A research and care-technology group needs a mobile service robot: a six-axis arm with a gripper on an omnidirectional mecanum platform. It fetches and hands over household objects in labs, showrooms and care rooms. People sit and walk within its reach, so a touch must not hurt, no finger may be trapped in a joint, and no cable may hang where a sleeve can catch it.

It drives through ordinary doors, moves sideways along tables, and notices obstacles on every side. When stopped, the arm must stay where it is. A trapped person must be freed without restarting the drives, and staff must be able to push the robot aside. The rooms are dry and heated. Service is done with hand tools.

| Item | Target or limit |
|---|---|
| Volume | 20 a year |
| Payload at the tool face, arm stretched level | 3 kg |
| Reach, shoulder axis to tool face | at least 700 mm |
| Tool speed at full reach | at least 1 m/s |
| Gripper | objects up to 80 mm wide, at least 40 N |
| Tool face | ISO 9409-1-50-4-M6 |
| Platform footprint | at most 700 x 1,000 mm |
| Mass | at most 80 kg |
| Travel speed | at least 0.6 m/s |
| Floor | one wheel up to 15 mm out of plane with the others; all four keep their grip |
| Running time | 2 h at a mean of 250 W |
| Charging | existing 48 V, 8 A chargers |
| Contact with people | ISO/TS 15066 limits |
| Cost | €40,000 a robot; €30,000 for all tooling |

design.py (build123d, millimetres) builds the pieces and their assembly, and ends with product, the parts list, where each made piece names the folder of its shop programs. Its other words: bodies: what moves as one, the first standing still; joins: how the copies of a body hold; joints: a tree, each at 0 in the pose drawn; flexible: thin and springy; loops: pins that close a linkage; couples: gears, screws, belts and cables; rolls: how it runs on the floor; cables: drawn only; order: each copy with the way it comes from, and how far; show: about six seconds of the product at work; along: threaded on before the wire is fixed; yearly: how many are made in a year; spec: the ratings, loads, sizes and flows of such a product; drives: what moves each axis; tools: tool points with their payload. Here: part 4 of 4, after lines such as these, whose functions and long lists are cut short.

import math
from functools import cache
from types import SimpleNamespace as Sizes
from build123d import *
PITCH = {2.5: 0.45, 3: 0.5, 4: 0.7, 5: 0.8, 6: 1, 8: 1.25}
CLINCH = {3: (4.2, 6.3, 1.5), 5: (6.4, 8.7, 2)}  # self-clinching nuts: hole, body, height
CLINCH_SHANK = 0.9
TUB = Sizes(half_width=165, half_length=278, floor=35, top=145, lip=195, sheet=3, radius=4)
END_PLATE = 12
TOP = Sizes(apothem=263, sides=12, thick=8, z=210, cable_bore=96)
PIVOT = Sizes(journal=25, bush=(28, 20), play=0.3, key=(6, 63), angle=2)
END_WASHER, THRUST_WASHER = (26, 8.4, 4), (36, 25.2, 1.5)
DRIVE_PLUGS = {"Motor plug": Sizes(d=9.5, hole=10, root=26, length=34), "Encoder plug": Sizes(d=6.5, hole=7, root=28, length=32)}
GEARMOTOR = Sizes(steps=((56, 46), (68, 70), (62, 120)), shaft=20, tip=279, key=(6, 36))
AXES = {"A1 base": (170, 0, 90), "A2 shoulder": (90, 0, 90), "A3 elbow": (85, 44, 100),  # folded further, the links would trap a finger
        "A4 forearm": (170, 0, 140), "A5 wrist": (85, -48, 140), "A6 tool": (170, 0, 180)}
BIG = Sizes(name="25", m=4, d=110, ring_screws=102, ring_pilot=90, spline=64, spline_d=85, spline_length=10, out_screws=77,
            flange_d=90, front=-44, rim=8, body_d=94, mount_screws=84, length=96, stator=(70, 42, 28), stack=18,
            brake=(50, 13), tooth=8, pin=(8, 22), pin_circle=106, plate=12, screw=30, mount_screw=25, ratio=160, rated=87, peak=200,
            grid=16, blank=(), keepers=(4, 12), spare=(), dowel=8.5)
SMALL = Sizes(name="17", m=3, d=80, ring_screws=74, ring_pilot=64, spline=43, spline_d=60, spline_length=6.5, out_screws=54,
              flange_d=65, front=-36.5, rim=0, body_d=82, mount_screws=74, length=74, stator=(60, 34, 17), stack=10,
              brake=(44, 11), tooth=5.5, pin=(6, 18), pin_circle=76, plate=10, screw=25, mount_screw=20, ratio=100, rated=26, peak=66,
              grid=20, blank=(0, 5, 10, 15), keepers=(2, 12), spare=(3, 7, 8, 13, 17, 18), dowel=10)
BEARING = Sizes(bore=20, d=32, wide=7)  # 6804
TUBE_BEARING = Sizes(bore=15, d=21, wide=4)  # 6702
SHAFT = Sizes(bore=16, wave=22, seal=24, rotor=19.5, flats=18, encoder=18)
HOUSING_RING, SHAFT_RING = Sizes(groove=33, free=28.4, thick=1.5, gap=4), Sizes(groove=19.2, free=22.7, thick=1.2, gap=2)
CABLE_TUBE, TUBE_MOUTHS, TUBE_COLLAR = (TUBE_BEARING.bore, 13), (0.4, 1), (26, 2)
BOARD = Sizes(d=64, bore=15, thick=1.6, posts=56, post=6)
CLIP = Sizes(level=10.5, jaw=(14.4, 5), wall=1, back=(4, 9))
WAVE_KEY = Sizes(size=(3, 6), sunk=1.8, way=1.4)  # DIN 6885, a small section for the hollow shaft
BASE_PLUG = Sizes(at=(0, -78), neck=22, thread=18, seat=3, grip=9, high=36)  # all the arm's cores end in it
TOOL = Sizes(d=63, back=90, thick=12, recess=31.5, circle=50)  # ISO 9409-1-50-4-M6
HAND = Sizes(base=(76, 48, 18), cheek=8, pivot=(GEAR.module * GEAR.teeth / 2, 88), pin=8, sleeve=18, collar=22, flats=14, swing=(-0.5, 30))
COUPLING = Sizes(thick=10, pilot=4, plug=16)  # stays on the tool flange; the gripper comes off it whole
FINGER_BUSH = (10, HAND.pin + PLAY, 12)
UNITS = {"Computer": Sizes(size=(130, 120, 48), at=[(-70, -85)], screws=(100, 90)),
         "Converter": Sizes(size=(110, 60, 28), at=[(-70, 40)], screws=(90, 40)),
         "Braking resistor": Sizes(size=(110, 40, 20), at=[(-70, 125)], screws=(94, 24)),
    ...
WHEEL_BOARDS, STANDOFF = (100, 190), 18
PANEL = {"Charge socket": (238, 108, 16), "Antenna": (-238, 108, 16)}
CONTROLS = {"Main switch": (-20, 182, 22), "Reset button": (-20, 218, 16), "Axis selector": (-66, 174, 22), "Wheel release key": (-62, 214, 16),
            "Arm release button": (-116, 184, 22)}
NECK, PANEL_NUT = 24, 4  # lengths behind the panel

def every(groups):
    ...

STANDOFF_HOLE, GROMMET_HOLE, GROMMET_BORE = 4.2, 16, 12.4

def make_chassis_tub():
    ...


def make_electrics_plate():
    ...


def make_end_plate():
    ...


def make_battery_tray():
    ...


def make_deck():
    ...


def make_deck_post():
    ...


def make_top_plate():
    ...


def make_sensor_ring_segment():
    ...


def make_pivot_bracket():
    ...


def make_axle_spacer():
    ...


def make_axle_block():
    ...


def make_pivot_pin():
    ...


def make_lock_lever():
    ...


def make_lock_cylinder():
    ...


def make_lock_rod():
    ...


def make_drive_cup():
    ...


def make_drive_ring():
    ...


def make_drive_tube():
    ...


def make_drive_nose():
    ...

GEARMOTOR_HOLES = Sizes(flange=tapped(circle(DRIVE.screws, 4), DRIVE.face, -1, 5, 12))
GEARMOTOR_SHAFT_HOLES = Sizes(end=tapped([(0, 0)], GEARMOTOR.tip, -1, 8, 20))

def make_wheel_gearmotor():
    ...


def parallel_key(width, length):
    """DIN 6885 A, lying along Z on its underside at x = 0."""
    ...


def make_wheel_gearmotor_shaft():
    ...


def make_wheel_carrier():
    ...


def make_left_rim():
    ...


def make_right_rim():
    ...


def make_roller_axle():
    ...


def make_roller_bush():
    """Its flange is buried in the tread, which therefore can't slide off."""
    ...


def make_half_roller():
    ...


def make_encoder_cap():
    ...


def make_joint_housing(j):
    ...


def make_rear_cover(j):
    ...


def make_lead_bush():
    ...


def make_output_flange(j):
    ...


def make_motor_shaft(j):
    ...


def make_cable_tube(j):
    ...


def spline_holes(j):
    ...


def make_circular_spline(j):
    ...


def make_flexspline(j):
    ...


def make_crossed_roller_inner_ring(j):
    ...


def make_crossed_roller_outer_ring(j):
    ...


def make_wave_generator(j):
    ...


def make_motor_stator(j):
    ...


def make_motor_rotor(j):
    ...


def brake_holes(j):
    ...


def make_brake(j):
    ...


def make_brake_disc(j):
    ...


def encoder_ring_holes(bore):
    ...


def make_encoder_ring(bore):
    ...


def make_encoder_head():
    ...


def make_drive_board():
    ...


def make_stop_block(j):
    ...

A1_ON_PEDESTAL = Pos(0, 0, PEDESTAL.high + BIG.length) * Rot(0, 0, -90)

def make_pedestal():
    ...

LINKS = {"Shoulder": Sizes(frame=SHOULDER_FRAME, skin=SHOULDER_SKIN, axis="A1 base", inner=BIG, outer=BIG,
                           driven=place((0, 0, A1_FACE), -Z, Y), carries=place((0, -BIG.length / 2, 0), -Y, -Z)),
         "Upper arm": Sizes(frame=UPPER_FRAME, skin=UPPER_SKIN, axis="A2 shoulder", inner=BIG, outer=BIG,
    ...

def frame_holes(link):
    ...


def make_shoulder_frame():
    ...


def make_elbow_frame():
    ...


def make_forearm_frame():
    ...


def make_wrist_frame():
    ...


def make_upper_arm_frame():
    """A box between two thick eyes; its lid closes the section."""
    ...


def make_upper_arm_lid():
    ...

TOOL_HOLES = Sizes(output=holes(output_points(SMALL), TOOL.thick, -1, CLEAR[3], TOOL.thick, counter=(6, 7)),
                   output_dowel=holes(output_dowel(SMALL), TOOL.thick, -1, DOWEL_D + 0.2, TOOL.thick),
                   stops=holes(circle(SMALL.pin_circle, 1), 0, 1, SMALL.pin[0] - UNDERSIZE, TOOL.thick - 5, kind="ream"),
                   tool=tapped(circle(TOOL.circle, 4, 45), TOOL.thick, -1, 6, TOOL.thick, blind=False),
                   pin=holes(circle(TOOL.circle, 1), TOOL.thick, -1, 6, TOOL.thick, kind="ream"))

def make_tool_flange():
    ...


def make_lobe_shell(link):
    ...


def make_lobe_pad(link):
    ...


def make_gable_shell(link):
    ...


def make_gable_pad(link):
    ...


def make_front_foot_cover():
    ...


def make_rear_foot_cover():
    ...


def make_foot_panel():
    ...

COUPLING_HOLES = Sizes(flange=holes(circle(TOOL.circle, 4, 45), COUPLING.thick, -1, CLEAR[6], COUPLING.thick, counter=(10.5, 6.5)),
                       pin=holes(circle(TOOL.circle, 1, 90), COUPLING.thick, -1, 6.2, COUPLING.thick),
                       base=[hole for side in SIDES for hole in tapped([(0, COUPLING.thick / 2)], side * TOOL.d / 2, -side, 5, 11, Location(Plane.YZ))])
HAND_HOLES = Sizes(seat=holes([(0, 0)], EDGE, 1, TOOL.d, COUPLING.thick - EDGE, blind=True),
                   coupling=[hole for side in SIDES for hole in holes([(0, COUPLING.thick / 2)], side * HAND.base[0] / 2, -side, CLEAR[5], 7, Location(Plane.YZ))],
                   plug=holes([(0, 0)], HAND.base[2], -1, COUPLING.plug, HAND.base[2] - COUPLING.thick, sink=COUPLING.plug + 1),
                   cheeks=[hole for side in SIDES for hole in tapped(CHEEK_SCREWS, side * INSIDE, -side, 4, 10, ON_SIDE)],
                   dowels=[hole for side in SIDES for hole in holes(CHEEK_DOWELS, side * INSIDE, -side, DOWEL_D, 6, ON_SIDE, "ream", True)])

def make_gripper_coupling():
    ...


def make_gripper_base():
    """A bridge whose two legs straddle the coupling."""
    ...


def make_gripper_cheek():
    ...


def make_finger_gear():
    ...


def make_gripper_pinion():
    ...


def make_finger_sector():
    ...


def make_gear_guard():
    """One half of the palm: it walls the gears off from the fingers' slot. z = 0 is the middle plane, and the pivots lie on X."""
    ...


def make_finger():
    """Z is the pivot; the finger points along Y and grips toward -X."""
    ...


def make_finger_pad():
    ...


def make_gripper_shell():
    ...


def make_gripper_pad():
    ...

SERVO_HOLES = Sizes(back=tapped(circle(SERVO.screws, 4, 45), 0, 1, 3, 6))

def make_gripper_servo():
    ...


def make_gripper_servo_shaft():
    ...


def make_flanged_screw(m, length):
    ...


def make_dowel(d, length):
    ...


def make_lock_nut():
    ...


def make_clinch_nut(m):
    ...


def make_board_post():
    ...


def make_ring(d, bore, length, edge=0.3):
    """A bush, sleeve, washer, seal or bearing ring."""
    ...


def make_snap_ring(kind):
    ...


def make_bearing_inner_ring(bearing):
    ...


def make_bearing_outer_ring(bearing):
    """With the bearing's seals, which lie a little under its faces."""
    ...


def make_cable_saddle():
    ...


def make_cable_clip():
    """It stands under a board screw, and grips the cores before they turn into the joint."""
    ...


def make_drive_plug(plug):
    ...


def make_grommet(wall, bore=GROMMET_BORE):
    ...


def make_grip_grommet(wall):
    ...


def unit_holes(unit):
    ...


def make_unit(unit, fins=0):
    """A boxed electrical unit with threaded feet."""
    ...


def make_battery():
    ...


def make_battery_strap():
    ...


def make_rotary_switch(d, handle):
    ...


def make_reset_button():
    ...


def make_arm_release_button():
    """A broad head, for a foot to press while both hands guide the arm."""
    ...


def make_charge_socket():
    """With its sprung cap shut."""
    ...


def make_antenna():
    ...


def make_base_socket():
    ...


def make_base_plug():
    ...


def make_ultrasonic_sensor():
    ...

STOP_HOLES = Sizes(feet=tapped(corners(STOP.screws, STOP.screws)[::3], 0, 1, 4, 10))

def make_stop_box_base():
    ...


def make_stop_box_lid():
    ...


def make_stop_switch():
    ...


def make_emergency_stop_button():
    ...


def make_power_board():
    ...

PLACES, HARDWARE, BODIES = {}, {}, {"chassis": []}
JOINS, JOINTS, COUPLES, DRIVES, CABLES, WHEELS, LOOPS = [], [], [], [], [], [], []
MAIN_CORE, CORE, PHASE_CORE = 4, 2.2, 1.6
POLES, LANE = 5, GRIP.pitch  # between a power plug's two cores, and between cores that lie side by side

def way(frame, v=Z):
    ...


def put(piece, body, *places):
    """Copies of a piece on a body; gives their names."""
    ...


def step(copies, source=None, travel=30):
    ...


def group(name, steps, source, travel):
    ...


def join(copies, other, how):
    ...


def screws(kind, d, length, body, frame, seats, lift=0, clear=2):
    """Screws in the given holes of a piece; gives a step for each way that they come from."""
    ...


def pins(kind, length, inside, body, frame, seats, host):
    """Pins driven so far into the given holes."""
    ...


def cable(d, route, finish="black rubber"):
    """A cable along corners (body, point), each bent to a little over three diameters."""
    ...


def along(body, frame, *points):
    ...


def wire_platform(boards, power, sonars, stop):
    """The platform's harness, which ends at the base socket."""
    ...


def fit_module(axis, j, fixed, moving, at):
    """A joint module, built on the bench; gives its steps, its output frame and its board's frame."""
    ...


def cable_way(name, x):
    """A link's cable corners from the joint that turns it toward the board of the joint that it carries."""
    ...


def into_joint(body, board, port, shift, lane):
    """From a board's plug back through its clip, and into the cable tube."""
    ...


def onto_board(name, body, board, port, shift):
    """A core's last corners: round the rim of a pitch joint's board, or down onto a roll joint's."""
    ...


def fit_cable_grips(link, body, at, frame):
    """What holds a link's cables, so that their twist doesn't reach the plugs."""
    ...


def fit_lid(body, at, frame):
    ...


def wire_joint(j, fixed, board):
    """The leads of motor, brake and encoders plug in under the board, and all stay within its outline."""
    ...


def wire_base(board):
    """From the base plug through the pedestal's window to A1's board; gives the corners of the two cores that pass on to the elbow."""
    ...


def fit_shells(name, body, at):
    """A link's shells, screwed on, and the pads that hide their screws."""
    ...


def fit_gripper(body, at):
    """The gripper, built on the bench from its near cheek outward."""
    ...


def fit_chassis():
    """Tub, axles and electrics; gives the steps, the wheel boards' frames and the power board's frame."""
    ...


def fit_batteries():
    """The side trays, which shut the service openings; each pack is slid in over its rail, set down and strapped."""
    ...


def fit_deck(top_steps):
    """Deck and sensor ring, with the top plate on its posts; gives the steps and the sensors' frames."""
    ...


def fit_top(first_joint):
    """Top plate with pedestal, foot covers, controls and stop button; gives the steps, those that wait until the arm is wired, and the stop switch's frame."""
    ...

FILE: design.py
def fit_arm(out, board, passing):
    """The arm beyond the first joint's output and board; `passing` has the corners of the two cores that pass on to the elbow. Gives the steps and the gripper's frame."""
    bodies, steps, covers, before = [name.lower() for name in LINKS] + ["hand"], [], [], "chassis"
    cores = [("power", -POLES / 2, -2 * LANE), ("power", POLES / 2, -LANE), ("bus", 0, 2 * LANE)]
    for (name, link), body, beyond, axis in zip(LINKS.items(), bodies, bodies[1:], list(AXES)[1:]):
        at, seats, j = out * link.driven.inverse(), frame_holes(link), link.inner
        frame = put(f"{name} frame", body, at)
        module, next_out, next_board = fit_module(axis, link.outer, body, beyond, at * link.carries)
        stop_pins = pins("Stop pin", j.pin[1], j.plate, body, at, seats.stops, frame)
        mount = [*group(f"{axis} module", module, way(next_out), 45), *screws("Cap screw", link.outer.m, link.outer.mount_screw, body, at, seats.mount, clear=160)]
        early = name in ("Elbow", "Wrist")  # a straight driver reaches a roll module's screws on the bench, an angled key also in place
        lid = fit_lid(body, at, frame) if name == "Upper arm" else []
        steps += [*group(body, [step(frame), *lid, fit_cable_grips(link, body, at, frame), *mount * early, stop_pins], way(out), 130),
                  *screws("Cap screw", j.m, j.screw, body, at, seats.output), *mount * (not early)]

        def onward(lane):
            return along(body, out, (0, -lane, -10)) + along(body, at, *cable_way(name, (link.driven * Pos(0, -lane, 0)).position.X))

        for k, (kind, shift, lane) in enumerate(cores):
            start = passing[k] + onward(k * LANE) if (name, kind) == ("Upper arm", "power") else into_joint(before, board, f"{kind} out", shift, lane) + onward(lane)
            cable(CORE, start + onto_board(name, body, next_board, f"{kind} in", shift))
        if name == "Shoulder":
            passing = [route + onward(k * LANE) + along(body, next_board * Pos(0, k * LANE), (-45, 0, CLIP.level), (0, 0, CLIP.level), (0, 0, -10)) for k, route in enumerate(passing)]
        wire_joint(link.outer, body, next_board)
        covers += fit_shells(name, body, at)
        before, out, board = body, next_out, next_board
    hand, flange = out * Pos(0, 0, TOOL.thick) * Rot(0, 0, -90), put("Tool flange", "hand", out)
    coupling = put("Gripper coupling", "hand", hand)
    for kind, shift, lane in cores:
        cable(CORE, into_joint(before, board, f"{kind} out", shift, lane) + along("hand", out, (0, -lane, TOOL.thick - COUPLING.pilot)))
    return [*steps, *group("tool flange", [step(flange), pins("Stop pin", 14, 7, "hand", out, TOOL_HOLES.stops, flange),
                                           pins("Dowel", 16, 8, "hand", out, TOOL_HOLES.pin, flange)], way(out), 30),
            *screws("Cap screw", 3, 20, "hand", out, TOOL_HOLES.output),
            *group("coupling", [step(coupling), step(join(put("Tool socket", "hand", hand * Pos(0, 0, -COUPLING.pilot)), coupling, "glue"), way(out))], way(out), 30),
            *screws("Cap screw", 6, 12, "hand", hand, COUPLING_HOLES.flange), *covers,
            *group("gripper", fit_gripper("hand", hand), way(out), 70), *screws("Cap screw", 5, 16, "hand", hand, HAND_HOLES.coupling, clear=30)], hand


def fit_robot():
    """Places every copy; gives the order of assembly and the gripper's frame."""
    order, wheel_boards, power = fit_chassis()
    module, out, board = fit_module("A1 base", BIG, "chassis", "shoulder", Pos(0, 0, TOP.z) * A1_ON_PEDESTAL)
    top_steps, last, stop = fit_top(module)
    deck_steps, sonars = fit_deck(top_steps)
    wire_platform(wheel_boards, power, sonars, stop)
    wire_joint(BIG, "chassis", board)
    arm, hand = fit_arm(out, board, wire_base(board))
    return order + deck_steps + arm + last + fit_batteries(), hand


def copies(name, piece=None):
    piece = piece or HARDWARE[name].make()
    return [at * piece for at in PLACES[name]]


ORDER, HAND_AT = fit_robot()

if __name__ == "__main__":
    assembly = Compound(children=[
        *copies("Chassis tub", make_chassis_tub()),  # Chassis tub
        *copies("Clinch nut M5", make_clinch_nut(5)),  # Clinch nut M5
        *copies("End plate", make_end_plate()),  # End plate
        *copies("Grommet 12", make_grommet(END_PLATE)),  # Grommet 12
        *copies("Grommet 3", make_grommet(TUB.sheet)),  # Grommet 3
        *copies("Main switch", make_rotary_switch(CONTROLS["Main switch"][2], 6)),  # Main switch
        *copies("Axis selector", make_rotary_switch(CONTROLS["Axis selector"][2], 6)),  # Axis selector
        *copies("Wheel release key", make_rotary_switch(CONTROLS["Wheel release key"][2], 2)),  # Wheel release key
        *copies("Panel nut M22", make_ring(30, 22, PANEL_NUT)),  # Panel nut M22
        *copies("Charge socket", make_charge_socket()),  # Charge socket
        *copies("Panel nut M16", make_ring(23, 16, PANEL_NUT)),  # Panel nut M16
        *copies("Antenna", make_antenna()),  # Antenna
        *copies("Reset button", make_reset_button()),  # Reset button
        *copies("Arm release button", make_arm_release_button()),  # Arm release button
        *copies("Base socket", make_base_socket()),  # Base socket
        *copies("Base plug", make_base_plug()),  # Base plug
        *copies("Pivot bracket", make_pivot_bracket()),  # Pivot bracket

        *copies("Axle block", make_axle_block()),  # Axle block
        *copies("Lock lever", make_lock_lever()),  # Lock lever
        *copies("Lock cylinder", make_lock_cylinder()),  # Lock cylinder
        *copies("Lock rod", make_lock_rod()),  # Lock rod
        *copies("Pivot key", parallel_key(*PIVOT.key)),  # Pivot key
        *copies("Pivot bush", make_ring(PIVOT.bush[0], PIVOT.journal + 0.02, PIVOT.bush[1])),  # Pivot bush
        *copies("Wheel gearmotor", make_wheel_gearmotor()),  # Wheel gearmotor
        *copies("Wheel gearmotor shaft", make_wheel_gearmotor_shaft()),  # Wheel gearmotor shaft
        *copies("Drive ring", make_drive_ring()),  # Drive ring
        *copies("Drive nose", make_drive_nose()),  # Drive nose
        *copies("Motor plug", make_drive_plug(DRIVE_PLUGS["Motor plug"])),  # Motor plug
        *copies("Encoder plug", make_drive_plug(DRIVE_PLUGS["Encoder plug"])),  # Encoder plug
        *copies("Lead bush", make_lead_bush()),  # Lead bush
        *copies("Drive cup", make_drive_cup()),  # Drive cup
        *copies("Drive tube", make_drive_tube()),  # Drive tube
        *copies("Wheel key", parallel_key(*GEARMOTOR.key)),  # Wheel key
        *copies("Wheel carrier", make_wheel_carrier()),  # Wheel carrier
        *copies("Left rim", make_left_rim()),  # Left rim
        *copies("Roller axle", make_roller_axle()),  # Roller axle
        *copies("Roller bush", make_roller_bush()),  # Roller bush
        *copies("Half roller", make_half_roller()),  # Half roller
        *copies("Roller screw, thread lock", make_flanged_screw(4, 6)),  # Roller screw, thread lock
        *copies("End washer", make_ring(*END_WASHER)),  # End washer
        *copies("Right rim", make_right_rim()),  # Right rim
        *copies("Pivot pin", make_pivot_pin()),  # Pivot pin
        *copies("Thrust washer", make_ring(*THRUST_WASHER, 0)),  # Thrust washer
        *copies("Axle spacer", make_axle_spacer()),  # Axle spacer
        *copies("Electrics plate", make_electrics_plate()),  # Electrics plate
        *copies("Standoff", make_ring(STANDOFF_HOLE, 3, STANDOFF, 0)),  # Standoff
        *copies("Computer", make_unit(UNITS["Computer"], fins=9)),  # Computer
        *copies("Converter", make_unit(UNITS["Converter"])),  # Converter
        *copies("Braking resistor", make_unit(UNITS["Braking resistor"], fins=5)),  # Braking resistor
        *copies("Safety relay", make_unit(UNITS["Safety relay"])),  # Safety relay
        *copies("Contactor", make_unit(UNITS["Contactor"])),  # Contactor
        *copies("Precharge unit", make_unit(UNITS["Precharge unit"])),  # Precharge unit
        *copies("Terminal block", make_unit(UNITS["Terminal block"])),  # Terminal block
        *copies("Charge guard", make_unit(UNITS["Charge guard"])),  # Charge guard
        *copies("Wheel brake relay", make_unit(UNITS["Wheel brake relay"])),  # Wheel brake relay
        *copies("Drive board", make_drive_board()),  # Drive board
        *copies("Power board", make_power_board()),  # Power board
        *copies("Joint housing 25", make_joint_housing(BIG)),  # Joint housing 25
        *copies("Rear cover 25", make_rear_cover(BIG)),  # Rear cover 25
        *copies("Motor shaft 25", make_motor_shaft(BIG)),  # Motor shaft 25
        *copies("Output flange 25", make_output_flange(BIG)),  # Output flange 25
        *copies("Motor stator 25", make_motor_stator(BIG)),  # Motor stator 25
        *copies("Motor rotor 25", make_motor_rotor(BIG)),  # Motor rotor 25
        *copies("Wave generator 25", make_wave_generator(BIG)),  # Wave generator 25
        *copies("Circular spline 25", make_circular_spline(BIG)),  # Circular spline 25
        *copies("Flexspline 25", make_flexspline(BIG)),  # Flexspline 25
        *copies("Crossed roller bearing outer ring 25", make_crossed_roller_outer_ring(BIG)),  # Crossed roller bearing outer ring 25
        *copies("Crossed roller bearing inner ring 25", make_crossed_roller_inner_ring(BIG)),  # Crossed roller bearing inner ring 25
        *copies("Shaft bearing inner ring", make_bearing_inner_ring(BEARING)),  # Shaft bearing inner ring
        *copies("Shaft bearing outer ring", make_bearing_outer_ring(BEARING)),  # Shaft bearing outer ring
        *copies("Housing snap ring", make_snap_ring(HOUSING_RING)),  # Housing snap ring
        *copies("Shaft snap ring", make_snap_ring(SHAFT_RING)),  # Shaft snap ring
        *copies("Tube bearing inner ring", make_bearing_inner_ring(TUBE_BEARING)),  # Tube bearing inner ring
        *copies("Tube bearing outer ring", make_bearing_outer_ring(TUBE_BEARING)),  # Tube bearing outer ring
        *copies("Cable tube 25", make_cable_tube(BIG)),  # Cable tube 25
        *copies("Shaft seal", make_ring(BEARING.d, SHAFT.seal, 4)),  # Shaft seal
        *copies("Wave generator key", parallel_key(*WAVE_KEY.size)),  # Wave generator key
        *copies("Stop block 25", make_stop_block(BIG)),  # Stop block 25
        *copies("Wave spring", make_ring(31.6, 27, 1, 0)),  # Wave spring
        *copies("Brake 25", make_brake(BIG)),  # Brake 25
        *copies("Brake disc 25", make_brake_disc(BIG)),  # Brake disc 25
        *copies("Motor encoder ring", make_encoder_ring(SHAFT.encoder)),  # Motor encoder ring
        *copies("Joint encoder ring", make_encoder_ring(CABLE_TUBE[0])),  # Joint encoder ring
        *copies("Encoder head", make_encoder_head()),  # Encoder head
        *copies("Encoder cap", make_encoder_cap()),  # Encoder cap
        *copies("Cable clip", make_cable_clip()),  # Cable clip
        *copies("Stop lead bush", make_ring(11.9, 10, TOP.thick, 0)),  # Stop lead bush
        *copies("Board post", make_board_post()),  # Board post
        *copies("Top plate", make_top_plate()),  # Top plate
        *copies("Pedestal", make_pedestal()),  # Pedestal
        *copies("Front foot cover", make_front_foot_cover()),  # Front foot cover
        *copies("Stop switch", make_stop_switch()),  # Stop switch
        *copies("Emergency stop button", make_emergency_stop_button()),  # Emergency stop button
        *copies("Deck post", make_deck_post()),  # Deck post
        *copies("Lock nut", make_lock_nut()),  # Lock nut
        *copies("Rear foot cover", make_rear_foot_cover()),  # Rear foot cover
        *copies("Foot panel", make_foot_panel()),  # Foot panel
        *copies("Stop box base", make_stop_box_base()),  # Stop box base
        *copies("Stop box lid", make_stop_box_lid()),  # Stop box lid
        *copies("Deck", make_deck()),  # Deck
        *copies("Sensor ring segment", make_sensor_ring_segment()),  # Sensor ring segment
        *copies("Clinch nut M3", make_clinch_nut(3)),  # Clinch nut M3
        *copies("Ultrasonic sensor", make_ultrasonic_sensor()),  # Ultrasonic sensor
        *copies("Battery tray", make_battery_tray()),  # Battery tray
        *copies("Battery", make_battery()),  # Battery
        *copies("Battery strap", make_battery_strap()),  # Battery strap
        *copies("Shoulder frame", make_shoulder_frame()),  # Shoulder frame
        *copies("Shoulder lobe shell", make_lobe_shell("Shoulder")),  # Shoulder lobe shell
        *copies("Shoulder lobe pad", make_lobe_pad("Shoulder")),  # Shoulder lobe pad
        *copies("Shoulder gable shell", make_gable_shell("Shoulder")),  # Shoulder gable shell
        *copies("Shoulder gable pad", make_gable_pad("Shoulder")),  # Shoulder gable pad
        *copies("Upper arm frame", make_upper_arm_frame()),  # Upper arm frame
        *copies("Upper arm lid", make_upper_arm_lid()),  # Upper arm lid
        *copies("Cable saddle", make_cable_saddle()),  # Cable saddle
        *copies("Upper arm lobe shell", make_lobe_shell("Upper arm")),  # Upper arm lobe shell
        *copies("Upper arm lobe pad", make_lobe_pad("Upper arm")),  # Upper arm lobe pad
        *copies("Upper arm gable shell", make_gable_shell("Upper arm")),  # Upper arm gable shell
        *copies("Upper arm gable pad", make_gable_pad("Upper arm")),  # Upper arm gable pad
        *copies("Elbow frame", make_elbow_frame()),  # Elbow frame
        *copies("Joint housing 17", make_joint_housing(SMALL)),  # Joint housing 17
        *copies("Rear cover 17", make_rear_cover(SMALL)),  # Rear cover 17
        *copies("Motor shaft 17", make_motor_shaft(SMALL)),  # Motor shaft 17
        *copies("Output flange 17", make_output_flange(SMALL)),  # Output flange 17
        *copies("Motor stator 17", make_motor_stator(SMALL)),  # Motor stator 17
        *copies("Motor rotor 17", make_motor_rotor(SMALL)),  # Motor rotor 17
        *copies("Wave generator 17", make_wave_generator(SMALL)),  # Wave generator 17
        *copies("Circular spline 17", make_circular_spline(SMALL)),  # Circular spline 17
        *copies("Flexspline 17", make_flexspline(SMALL)),  # Flexspline 17
        *copies("Crossed roller bearing outer ring 17", make_crossed_roller_outer_ring(SMALL)),  # Crossed roller bearing outer ring 17
        *copies("Crossed roller bearing inner ring 17", make_crossed_roller_inner_ring(SMALL)),  # Crossed roller bearing inner ring 17
        *copies("Cable tube 17", make_cable_tube(SMALL)),  # Cable tube 17
        *copies("Stop block 17", make_stop_block(SMALL)),  # Stop block 17
        *copies("Brake 17", make_brake(SMALL)),  # Brake 17
        *copies("Brake disc 17", make_brake_disc(SMALL)),  # Brake disc 17
        *copies("Elbow lobe shell", make_lobe_shell("Elbow")),  # Elbow lobe shell
        *copies("Elbow lobe pad", make_lobe_pad("Elbow")),  # Elbow lobe pad
        *copies("Elbow gable shell", make_gable_shell("Elbow")),  # Elbow gable shell
        *copies("Elbow gable pad", make_gable_pad("Elbow")),  # Elbow gable pad
        *copies("Forearm frame", make_forearm_frame()),  # Forearm frame
        *copies("Grip grommet 12", make_grip_grommet(BIG.plate)),  # Grip grommet 12
        *copies("Grip grommet 10", make_grip_grommet(SMALL.plate)),  # Grip grommet 10
        *copies("Forearm lobe shell", make_lobe_shell("Forearm")),  # Forearm lobe shell
        *copies("Wrist lobe pad", make_lobe_pad("Wrist")),  # Wrist lobe pad
        *copies("Wrist gable shell", make_gable_shell("Wrist")),  # Wrist gable shell
        *copies("Wrist gable pad", make_gable_pad("Wrist")),  # Wrist gable pad
        *copies("Wrist frame", make_wrist_frame()),  # Wrist frame
        *copies("Wrist lobe shell", make_lobe_shell("Wrist")),  # Wrist lobe shell
        *copies("Tool flange", make_tool_flange()),  # Tool flange
        *copies("Gripper coupling", make_gripper_coupling()),  # Gripper coupling
        *copies("Tool socket", make_dowel(COUPLING.plug - 0.1, COUPLING.pilot + COUPLING.thick)),  # Tool socket
        *copies("Tool plug", make_dowel(COUPLING.plug - 0.1, HAND.base[2] - COUPLING.thick + 3)),  # Tool plug
        *copies("Gripper base", make_gripper_base()),  # Gripper base
        *copies("Gear guard", make_gear_guard()),  # Gear guard
        *copies("Finger sector", make_finger_sector()),  # Finger sector
        *copies("Gripper cheek", make_gripper_cheek()),  # Gripper cheek
        *copies("Gripper servo", make_gripper_servo()),  # Gripper servo
        *copies("Gripper servo shaft", make_gripper_servo_shaft()),  # Gripper servo shaft
        *copies("Gripper pinion", make_gripper_pinion()),  # Gripper pinion
        *copies("Finger gear", make_finger_gear()),  # Finger gear
        *copies("Finger", make_finger()),  # Finger
        *copies("Finger bush", make_ring(*FINGER_BUSH, 0.2)),  # Finger bush
        *copies("Finger pad", make_finger_pad()),  # Finger pad
        *copies("Gripper shell", make_gripper_shell()),  # Gripper shell
        *copies("Gripper pad", make_gripper_pad()),  # Gripper pad
        *copies("Button screw M2.5x16, thread lock"),  # Button screw M2.5x16, thread lock
        *copies("Button screw M3x10, thread lock"),  # Button screw M3x10, thread lock
        *copies("Button screw M3x20, thread lock"),  # Button screw M3x20, thread lock
        *copies("Button screw M3x6, thread lock"),  # Button screw M3x6, thread lock
        *copies("Button screw M3x8, thread lock"),  # Button screw M3x8, thread lock
        *copies("Button screw M4x12, thread lock"),  # Button screw M4x12, thread lock
        *copies("Button screw M5x10, thread lock"),  # Button screw M5x10, thread lock
        *copies("Button screw M5x12, thread lock"),  # Button screw M5x12, thread lock
        *copies("Button screw M8x20, thread lock"),  # Button screw M8x20, thread lock
        *copies("Cap screw M3x12, thread lock"),  # Cap screw M3x12, thread lock
        *copies("Cap screw M3x20, thread lock"),  # Cap screw M3x20, thread lock
        *copies("Cap screw M3x25, thread lock"),  # Cap screw M3x25, thread lock
        *copies("Cap screw M3x30, thread lock"),  # Cap screw M3x30, thread lock
        *copies("Cap screw M4x12, thread lock"),  # Cap screw M4x12, thread lock
        *copies("Cap screw M4x16, thread lock"),  # Cap screw M4x16, thread lock
        *copies("Cap screw M4x25, thread lock"),  # Cap screw M4x25, thread lock
        *copies("Cap screw M4x30, thread lock"),  # Cap screw M4x30, thread lock
        *copies("Cap screw M4x35, thread lock"),  # Cap screw M4x35, thread lock
        *copies("Cap screw M5x110, thread lock"),  # Cap screw M5x110, thread lock
        *copies("Cap screw M5x12, thread lock"),  # Cap screw M5x12, thread lock
        *copies("Cap screw M5x16, thread lock"),  # Cap screw M5x16, thread lock
        *copies("Cap screw M5x20, thread lock"),  # Cap screw M5x20, thread lock
        *copies("Cap screw M5x30, thread lock"),  # Cap screw M5x30, thread lock
        *copies("Cap screw M6x12, thread lock"),  # Cap screw M6x12, thread lock
        *copies("Cap screw M6x16, thread lock"),  # Cap screw M6x16, thread lock
        *copies("Cap screw M8x20, thread lock"),  # Cap screw M8x20, thread lock
        *copies("Cap screw M8x30, thread lock"),  # Cap screw M8x30, thread lock
        *copies("Cap screw M8x65, thread lock"),  # Cap screw M8x65, thread lock
        *copies("Countersunk screw M2.5x8, thread lock"),  # Countersunk screw M2.5x8, thread lock
        *copies("Countersunk screw M8x20, thread lock"),  # Countersunk screw M8x20, thread lock
        *copies("Dowel 3x12"),  # Dowel 3x12
        *copies("Dowel 6x16"),  # Dowel 6x16
        *copies("Dowel 8x16"),  # Dowel 8x16
        *copies("Dowel 8x20"),  # Dowel 8x20
        *copies("Dowel 8x60"),  # Dowel 8x60
        *copies("Set screw M2.5x3, thread lock"),  # Set screw M2.5x3, thread lock
        *copies("Stop pin 6x14"),  # Stop pin 6x14
        *copies("Stop pin 6x18"),  # Stop pin 6x18
        *copies("Stop pin 8x22"),  # Stop pin 8x22
        *copies("Tapping screw 2.9x16"),  # Tapping screw 2.9x16
    ])

# ---------------------------------------------------------------- The product

ALUMINIUM, SHEET, STRONG, STEEL = "aluminium 6061-T6", "aluminium 5052-H32", "aluminium 7075-T6", "steel C45"
TOUGH = "alloy steel 42CrMo4"  # bought quenched and tempered
RED, PAD_RED, WHITE = "#c8141e paint", "#c21f35 plastic", "#ececea plastic"


def made(material, finish, *names):
    return {name: {"folder": name.lower().replace(" ", "_"), "material": material, "finish": finish} for name in names}


def bought(what, finish, grams, material="steel", groups=None, threads=()):
    tapped_holes = [{"male": False, "d": h.d, "pitch": PITCH[h.d], "from": tuple(h.at), "to": tuple(h.at + h.along * h.depth)} for h in (every(groups) if groups else [])]
    return {"bought": what, "finish": finish, "material": material, "grams": grams, "threads": [*tapped_holes, *threads]}


def thread(male, d, pitch, start, end):
    return {"male": male, "d": d, "pitch": pitch, "from": [0, 0, start], "to": [0, 0, end]}


def module_pieces(j, motor, brake, grams):
    reducer = f"strain wave reducer SHG-{j.name}-{j.ratio}-2SH, size {j.name}, {j.ratio}:1, with sealed crossed roller bearing"
    motor, brake = f"frameless brushless motor {motor}", f"spring-applied brake 48 V {brake} N m"
    parts = {"Circular spline": (reducer, "steel", spline_holes(j)), "Flexspline": (reducer, "steel", None), "Wave generator": (reducer, "steel", None),
             "Crossed roller bearing inner ring": (reducer, "steel", None), "Crossed roller bearing outer ring": (reducer, "blackened steel", None),
             "Motor stator": (motor, "copper", None), "Motor rotor": (motor, "steel", None), "Brake": (brake, "blackened steel", brake_holes(j)), "Brake disc": (brake, "steel", None)}
    return {**{f"{name} {j.name}": bought(what, finish, mass, groups=groups) for (name, (what, finish, groups)), mass in zip(parts.items(), grams)},
            **made(TOUGH, "blackened steel", f"Stop block {j.name}"),
            **made(ALUMINIUM, "aluminium", *[f"{name} {j.name}" for name in ("Joint housing", "Rear cover", "Output flange", "Cable tube")]),
            **made(STEEL, "steel", f"Motor shaft {j.name}")}


GEARMOTOR_NAME = "brushless servo motor 48 V 150 W 3000 rpm with planetary gearbox 30:1, encoder and holding brake"
SERVO_NAME = "servo actuator 48 V 30 W, planetary gearbox 120:1, 5 N m, with encoder, CAN driver, and a brake that a second 48 V input opens without the driver"
LOCK_NAME = "closed-circuit hydraulic locking cylinder 25/10, holds 3 kN, with a 24 V 8 W seat valve that shuts without power, and its position switch"
STOP_NAME = "emergency stop button in a box, latching, two NC contacts, 24 V 3 A"

product = {
    "name": "Mobile service robot: padded six-axis arm with gripper on a mecanum platform",
    "yearly": 20,
    "pieces": {
        **made(SHEET, RED, "Chassis tub", "Battery tray"),
        **made(ALUMINIUM, RED, "End plate", "Pivot bracket", "Axle spacer", "Axle block"),
        **made(SHEET, "aluminium", "Electrics plate", "Upper arm lid"),
        **made(ALUMINIUM, "aluminium", "Encoder cap", "Gripper coupling"),
        **made(ALUMINIUM, "aluminium", "Deck", "Deck post", "Top plate", "Drive ring", "Drive nose", "Pedestal", "Gripper base", "Gripper cheek", *[f"{name} frame" for name in LINKS]),
        **made("stainless steel 304", "polished stainless steel", "Sensor ring segment"),
        **made(ALUMINIUM, "#5c5a5a paint", "Drive cup"),
        **made(ALUMINIUM, "black paint", "Drive tube"),
        **made(STRONG, "aluminium", "Wheel carrier", "Left rim", "Right rim", "Tool flange", "Lock lever"),
        **made(TOUGH, "blackened steel", "Pivot pin", "Roller axle"),
        **made(STEEL, "blackened steel", "Finger gear", "Finger sector", "Gripper pinion"),
        **made("rubber NR", "black rubber", "Lead bush", "Finger pad"),
        **made("TPU", "#eadfc4 plastic", "Half roller"),
        **made("PA12", WHITE, *[f"{name} lobe shell" for name in LINKS], *[f"{name} gable shell" for name in LINKS if name != "Forearm"], "Gripper shell", "Foot panel", "Finger", "Gear guard"),
        **made("PA12", PAD_RED, "Front foot cover", "Rear foot cover"),
        **made("foam", PAD_RED, *[f"{name} {kind} pad" for name in LINKS if name != "Forearm" for kind in ("lobe", "gable")], "Gripper pad"),  # self-skinning polyurethane
        **module_pieces(BIG, "70 x 18, 48 V 270 W 1.0 N m", 1.2, (190, 70, 140, 330, 560, 290, 70, 170, 25)),
        **module_pieces(SMALL, "60 x 10, 48 V 110 W 0.36 N m", 0.5, (70, 30, 45, 140, 250, 150, 35, 95, 15)),
        **{name: part.words for name, part in HARDWARE.items()},
        "Shaft bearing inner ring": {"bought": "BEARING 6804"},
        "Shaft bearing outer ring": {"bought": "BEARING 6804"},
        **{f"Tube bearing {part} ring": bought("thin-section sealed ball bearing 6702, 15 x 21 x 4", "steel", 1.7) for part in ("inner", "outer")},
        "Roller screw, thread lock": bought("flanged button head screw M4 x 6, ISO 7380-2", "blackened steel", 1.2, threads=[thread(True, 4, PITCH[4], 0, -6)]),
        "Lock nut": {"bought": "ISO7040 M8"},
        "Clinch nut M3": bought("hardened self-clinching nut M3 for stainless sheet, for a 4.2 hole", "stainless steel", 0.3, "stainless steel 420",
                                threads=[thread(False, 3, PITCH[3], -CLINCH_SHANK, CLINCH[3][2])]),
        "Clinch nut M5": {"bought": "CLINCH M5"},
        "Standoff": {"bought": f"STANDOFF M3x{STANDOFF}"},
        "Shaft seal": bought("lip seal G 24 x 32 x 4", "black rubber", 2, "rubber NBR"),
        "Wave spring": bought("bearing preload wave spring 27 x 31.6, free height 2, 40 N at 1", "steel", 1),
        "Motor encoder ring": bought("magnetic encoder ring 26 x 18 on a hub, 32 pole pairs", "blackened steel", 9, groups=encoder_ring_holes(SHAFT.encoder)),
        "Joint encoder ring": bought("absolute magnetic encoder ring 26 x 15 on a hub, 18 bit", "blackened steel", 12, groups=encoder_ring_holes(CABLE_TUBE[0])),
        "Encoder head": bought("magnetic encoder read head 3.3 V, SPI, with lead and plug", "black plastic", 3, "PA6"),
        "Board post": bought("hexagon spacer M3 x 6, male and female", "brass", 1, "brass", threads=[thread(True, 3, 0.5, 0, -5), thread(False, 3, 0.5, BOARD.post, BOARD.post - 5)]),
        "Wheel gearmotor": bought(GEARMOTOR_NAME, "black paint", 1350, groups=GEARMOTOR_HOLES),
        "Wheel gearmotor shaft": bought(GEARMOTOR_NAME, "steel", 370, groups=GEARMOTOR_SHAFT_HOLES),
        "Wheel key": bought("parallel key DIN 6885 A 6 x 6 x 36", "steel", 10),
        "End washer": bought("shaft end washer 8.4 x 26 x 4, hardened", "blackened steel", 15),
        "Roller bush": bought("flanged sintered bronze bush 6 x 10 x 20, flange 14 x 2", "bronze", 8, "sintered bronze"),
        "Pivot bush": bought("wrapped plain bush 25 x 28 x 20, PTFE-lined", "bronze", 19, "phosphor bronze"),
        "Pivot key": bought("parallel key DIN 6885 A 6 x 6 x 63", "steel", 17),
        "Lock cylinder": bought(LOCK_NAME, "black paint", 330, "aluminium"),
        "Lock rod": bought(LOCK_NAME, "steel", 120),
        "Finger bush": bought("wrapped plain bush 8 x 10 x 12", "bronze", 2, "phosphor bronze"),
        "Thrust washer": bought("self-lubricating bronze thrust washer 25 x 36 x 1.5", "bronze", 7, "phosphor bronze"),
        "Housing snap ring": {**bought("snap ring SB 32 for a bore, 1.5 x 2.3", "blackened steel", 2.4, "spring steel"), "flexible": True},
        "Shaft snap ring": {**bought("snap ring SW 20 for a shaft, 1.2 x 1.75", "blackened steel", 1, "spring steel"), "flexible": True},
        "Wave generator key": bought("parallel key DIN 6885 A 3 x 3 x 6", "steel", 0.4),
        "Stop lead bush": bought("nylon cable sleeve for a 12 hole", "black plastic", 0.3, "PA6"),
        "Motor plug": bought("keyed push-pull plug, 3 poles of 10 A and 2 of 2 A", "zinc steel", 9, "brass"),
        "Encoder plug": bought("keyed push-pull plug, 6 poles", "zinc steel", 4, "brass"),
        "Tool socket": bought("keyed docking socket, 6 poles, 60 V 5 A, with potted cores", "black plastic", 4, "PA6"),
        "Tool plug": bought("keyed docking plug with spring pins, 6 poles, 60 V 5 A, fused", "black plastic", 4, "PA6"),
        "Cable clip": bought("hinged nylon wire clamp with a rubber lining for five cores of 2.2, screw-mounted", "white plastic", 0.7, "PA6"),
        "Cable saddle": bought("self-adhesive hinged nylon wire clamp with a rubber lining for five cores of 2.2", "black plastic", 2, "PA6"),
        **{f"Grommet {wall}": bought(f"split snap grommet for a {GROMMET_HOLE} hole in a {wall} wall", "black rubber", 2, "rubber") for wall in (TUB.sheet, END_PLATE)},
        **{f"Grip grommet {wall}": bought(f"split strain relief grommet for five cores of 2.2, for a {GROMMET_HOLE} hole in a {wall} wall", "black rubber", 4, "rubber")
           for wall in (SMALL.plate, BIG.plate)},
        "Battery": bought("lithium-ion battery 48 V 7.5 Ah, 13S, 25 A, for parallel use, with protection board, thermistor, fuse and keyed socket", "black plastic", 2900, "ABS"),
        "Battery strap": bought("hook-and-loop webbing strap 25 x 1000", "black fabric", 20, "fabric"),
        "Computer": bought("fanless computer 24 V 35 W with CAN and Wi-Fi", "dark grey paint", 800, "aluminium", unit_holes(UNITS["Computer"])),
        "Converter": bought("DC-DC converter 48 V to 24 V 100 W, fused", "aluminium", 250, "aluminium", unit_holes(UNITS["Converter"])),
        "Braking resistor": bought("aluminium-clad braking resistor 10 ohm, for pulses of 3 kJ, with thermal cut-out", "aluminium", 150, "aluminium", unit_holes(UNITS["Braking resistor"])),
        "Safety relay": bought("two-channel safety relay 24 V with delayed force-guided contacts 60 V 3 A (five NO, one NC), feedback loop and manual reset",
                               "yellow plastic", 180, "PA6", unit_holes(UNITS["Safety relay"])),
        "Charge guard": bought("charge inlet unit 60 V: 10 A fuse, blocking diode, and a pilot relay with two NC contacts", "black plastic", 80, "PA6", unit_holes(UNITS["Charge guard"])),
        "Wheel brake relay": bought("relay module 48 V with four two-pole outputs of 0.5 A, coil with suppressor", "grey plastic", 70, "PA6", unit_holes(UNITS["Wheel brake relay"])),
        "Contactor": bought("DC contactor 48 V 50 A with mirror contact, coil 24 V with suppressor", "black plastic", 190, "PA6", unit_holes(UNITS["Contactor"])),
        "Precharge unit": bought("precharge unit 48 V: force-guided relay, 10 ohm with thermal fuse, and a ready contact", "black plastic", 70, "PA6", unit_holes(UNITS["Precharge unit"])),
        "Terminal block": bought("two-pole terminal block 60 V 76 A, with three outlets fused 3 A", "grey plastic", 80, "PA6", unit_holes(UNITS["Terminal block"])),
        **{name: bought(what, "black plastic", grams, "PA6", threads=[thread(True, {**PANEL, **CONTROLS}[name][2], 1, 0, -NECK)]) for name, what, grams in (
            ("Main switch", "rotary isolator with breaker 48 V 40 A", 50), ("Charge socket", "keyed charging socket 60 V 10 A with two pilot contacts and a sprung cap", 50),
            ("Antenna", "Wi-Fi puck antenna with coaxial lead", 50), ("Reset button", "shrouded push button 24 V 1 A, blue", 15),
            ("Axis selector", "rotary switch 60 V 1 A, two poles, off and six ways, break before make", 35),
            ("Arm release button", "palm and foot push button 60 V 3 A, spring return", 35), ("Wheel release key", "latching key switch 60 V 3 A, one NO and one NC contact", 25))},
        "Base socket": bought("keyed round socket 60 V, 4 poles of 30 A and 10 of 2 A", "zinc steel", 40, "brass",
                              threads=[thread(True, BASE_PLUG.neck, 1, 0, -NECK), thread(True, BASE_PLUG.thread, 1, BASE_PLUG.seat, BASE_PLUG.seat + BASE_PLUG.grip)]),
        "Base plug": bought("keyed round plug 60 V with a coupling nut, 4 poles of 30 A and 10 of 2 A", "zinc steel", 40, "brass",
                            threads=[thread(False, BASE_PLUG.thread, 1, BASE_PLUG.seat, BASE_PLUG.seat + BASE_PLUG.grip + 2)]),
        **{f"Panel nut M{d}": bought(f"panel nut M{d} x 1", "black plastic", 3, "PA6", threads=[thread(False, d, 1, 0, PANEL_NUT)]) for *_, d in CONTROLS.values()},
        "Ultrasonic sensor": bought("ultrasonic range sensor 5 V 40 kHz, twin transducer, bus type", "aluminium", 10, "aluminium"),
        "Stop box base": bought(STOP_NAME, "black plastic", 45, "PC", STOP_HOLES),
        "Stop box lid": bought(STOP_NAME, "#f5d312 plastic", 45, "PC"),
        "Stop switch": bought(STOP_NAME, "black plastic", 40, "PA6"),
        "Emergency stop button": bought(STOP_NAME, "#e0201c plastic", 15, "PA6"),
        "Gripper servo": bought(SERVO_NAME, "black paint", 190, "aluminium", SERVO_HOLES),
        "Gripper servo shaft": bought(SERVO_NAME, "steel", 20),
        **made("FR4", "green plastic", "Drive board", "Power board"),
    },
    "bodies": BODIES,
    "joins": JOINS,
    "joints": JOINTS,
    "couples": COUPLES,
    "loops": LOOPS,
    "drives": DRIVES,
    "tools": [{"on": "Tool flange-1", "at": tuple(HAND_AT.position), "payload_kg": 3}],  # rated at the flange; that is 2.4 kg between the finger tips, which press with 50 N
    "rolls": {"along": [0, 1, 0], "wheels": WHEELS},
    # Rails
    #   48 V (54.6 full), 40 A: two 7.5 Ah packs in parallel, by 6 mm2 cores to the two-pole main switch (40 A breaker), and on to the
    #       terminal block. Its 3 A outlets feed the converter, the safety relay's contacts and the wheel brake relay.
    #   Charging, 8 A: from the capped socket through the charge guard's blocking diode and 10 A fuse, by 6 mm2 cores to the terminal block.
    #       The socket's contacts are dead, and the plug's pilot link opens the stop loop, so the robot can't drive off.
    #   24 V, 4 A: the converter, for computer, safety relay, precharge unit, contactor coils and the axle lock's valve.
    #   Switched 48 V, for the bridges only: two contactors in series. The precharge unit bridges the second, fills the drives' 2.2 mF through 10 ohm (5.5 A),
    #       and lets it close at 90 %. The power board has four branches, each with a 15 A blade fuse, XT30 plugs (15 A, 30 at peak) and 1.5 mm2 cores:
    #       A1 and A2, 11.4 A rated and 26 at peak; A3 to A6 and gripper, 13.6 and 30; each axle, 6.6 and 18.
    #   Its chopper loads the braking resistor from 58.0 V down to 56.9, each within 0.3, through a 3 A fuse that opens if it sticks.
    #   Safe 48 V, 0.8 A for the arm and 0.5 A for the wheels: each through two of the safety relay's contacts in series, and along a core of its bus.
    #       It alone feeds the brakes and the gate drivers; nothing joins it to the bridges' rail, so a turning motor can't keep it up.
    #   12 V 0.3 A and 3.3 V 0.3 A: two step-down converters on each drive board, from the safe rail. 5 V 0.5 A: from the computer, for the sensor ring.
    # Loads
    #   A1 to A3 (5.6 A rated, 13 at peak) and A4 to A6 (2.3 and 5): each motor by three red 0.75 mm2 cores and an MR30 plug from its module's drive board.
    #   Each joint's brake (0.1 A): blue lead from that board's brake switch, which the controller reads back. Its two encoders: grey leads to its two SPI inputs.
    #   The arm's boards: from the base plug, loose power cores and the bus (CAN pair, ground, safe rail, six release cores) from board to board,
    #       gripped on both sides of each cable tube. The elbow's pair passes A1 and A2 unbroken. The plugs go through the 13 mm tubes one after the other.
    #   Gripper servo (0.7 A, with its own driver): from the A6 board, by the socket in the coupling. Its six poles carry 48 V and return,
    #       the CAN pair, the safe rail and A6's release core.
    #   Wheel motors (3.2 A, 9 at peak): 5 mm leads from four more drive boards in the tub, with a thin one for the brake; encoders: 3.5 mm leads.
    #   Axle lock (0.3 A) and its position switch: a 3.5 mm lead to the safety relay, through whose contact the computer opens the valve.
    #   Twelve ultrasonic sensors: a 2 mm lead from one to the next, and on to the computer.
    #   Stop button: both contacts by one lead to the safety relay, which tells the computer to brake and 0.3 s later drops the safe rail, both contactors
    #       and the precharge relay. All brakes close and the axle locks, whatever the firmware does. The resistor's cut-out, the charge guard,
    #       the axis selector and the wheel release key open the same loop. The reset button works only if all three relays have dropped.
    #   Arm release, fed by the safety relay's NC contact and so only after a stop: while the button is held, the one axis that the selector names gets
    #       48 V on its release core. Without a controller that opens its brake and shorts its windings, so it sinks at about 3 degrees a second.
    #       The other axes stay braked. A6's core also opens the gripper's brake and leaves its servo's windings open, so that the fingers can be pushed apart.
    #   Wheel release, fed likewise: the key latches, and its relay puts 48 V straight on the four brakes. Their boards stay dead and the windings open.
    "cables": CABLES,
    "order": ORDER,
    "show": [{"move": {"roll": -300, "A1 base": 50, "gripper": 100}, "seconds": 1.5},
             {"move": {"A2 shoulder": -40, "A3 elbow": 30, "A5 wrist": -15, "A6 tool": 90}, "seconds": 1.5},
             {"move": {"gripper": 25}, "seconds": 0.5},
             {"move": {"A1 base": -100, "A2 shoulder": 10, "A3 elbow": 20, "A4 forearm": 80, "A5 wrist": 20, "A6 tool": -90}, "seconds": 2},
             {"move": {"roll": 0, "gripper": 0, **{axis: 0 for axis in AXES}}, "seconds": 1.5}],
    # The mass is an estimate: 20 kg of arm, 1.3 of gripper and 40 of platform.
    "spec": {"grams": 61300, "volts": 48, "watts": 250, "run_hours": 2, "mates": [["Tool flange-1", f"PCD {TOOL.circle}"]]},
}
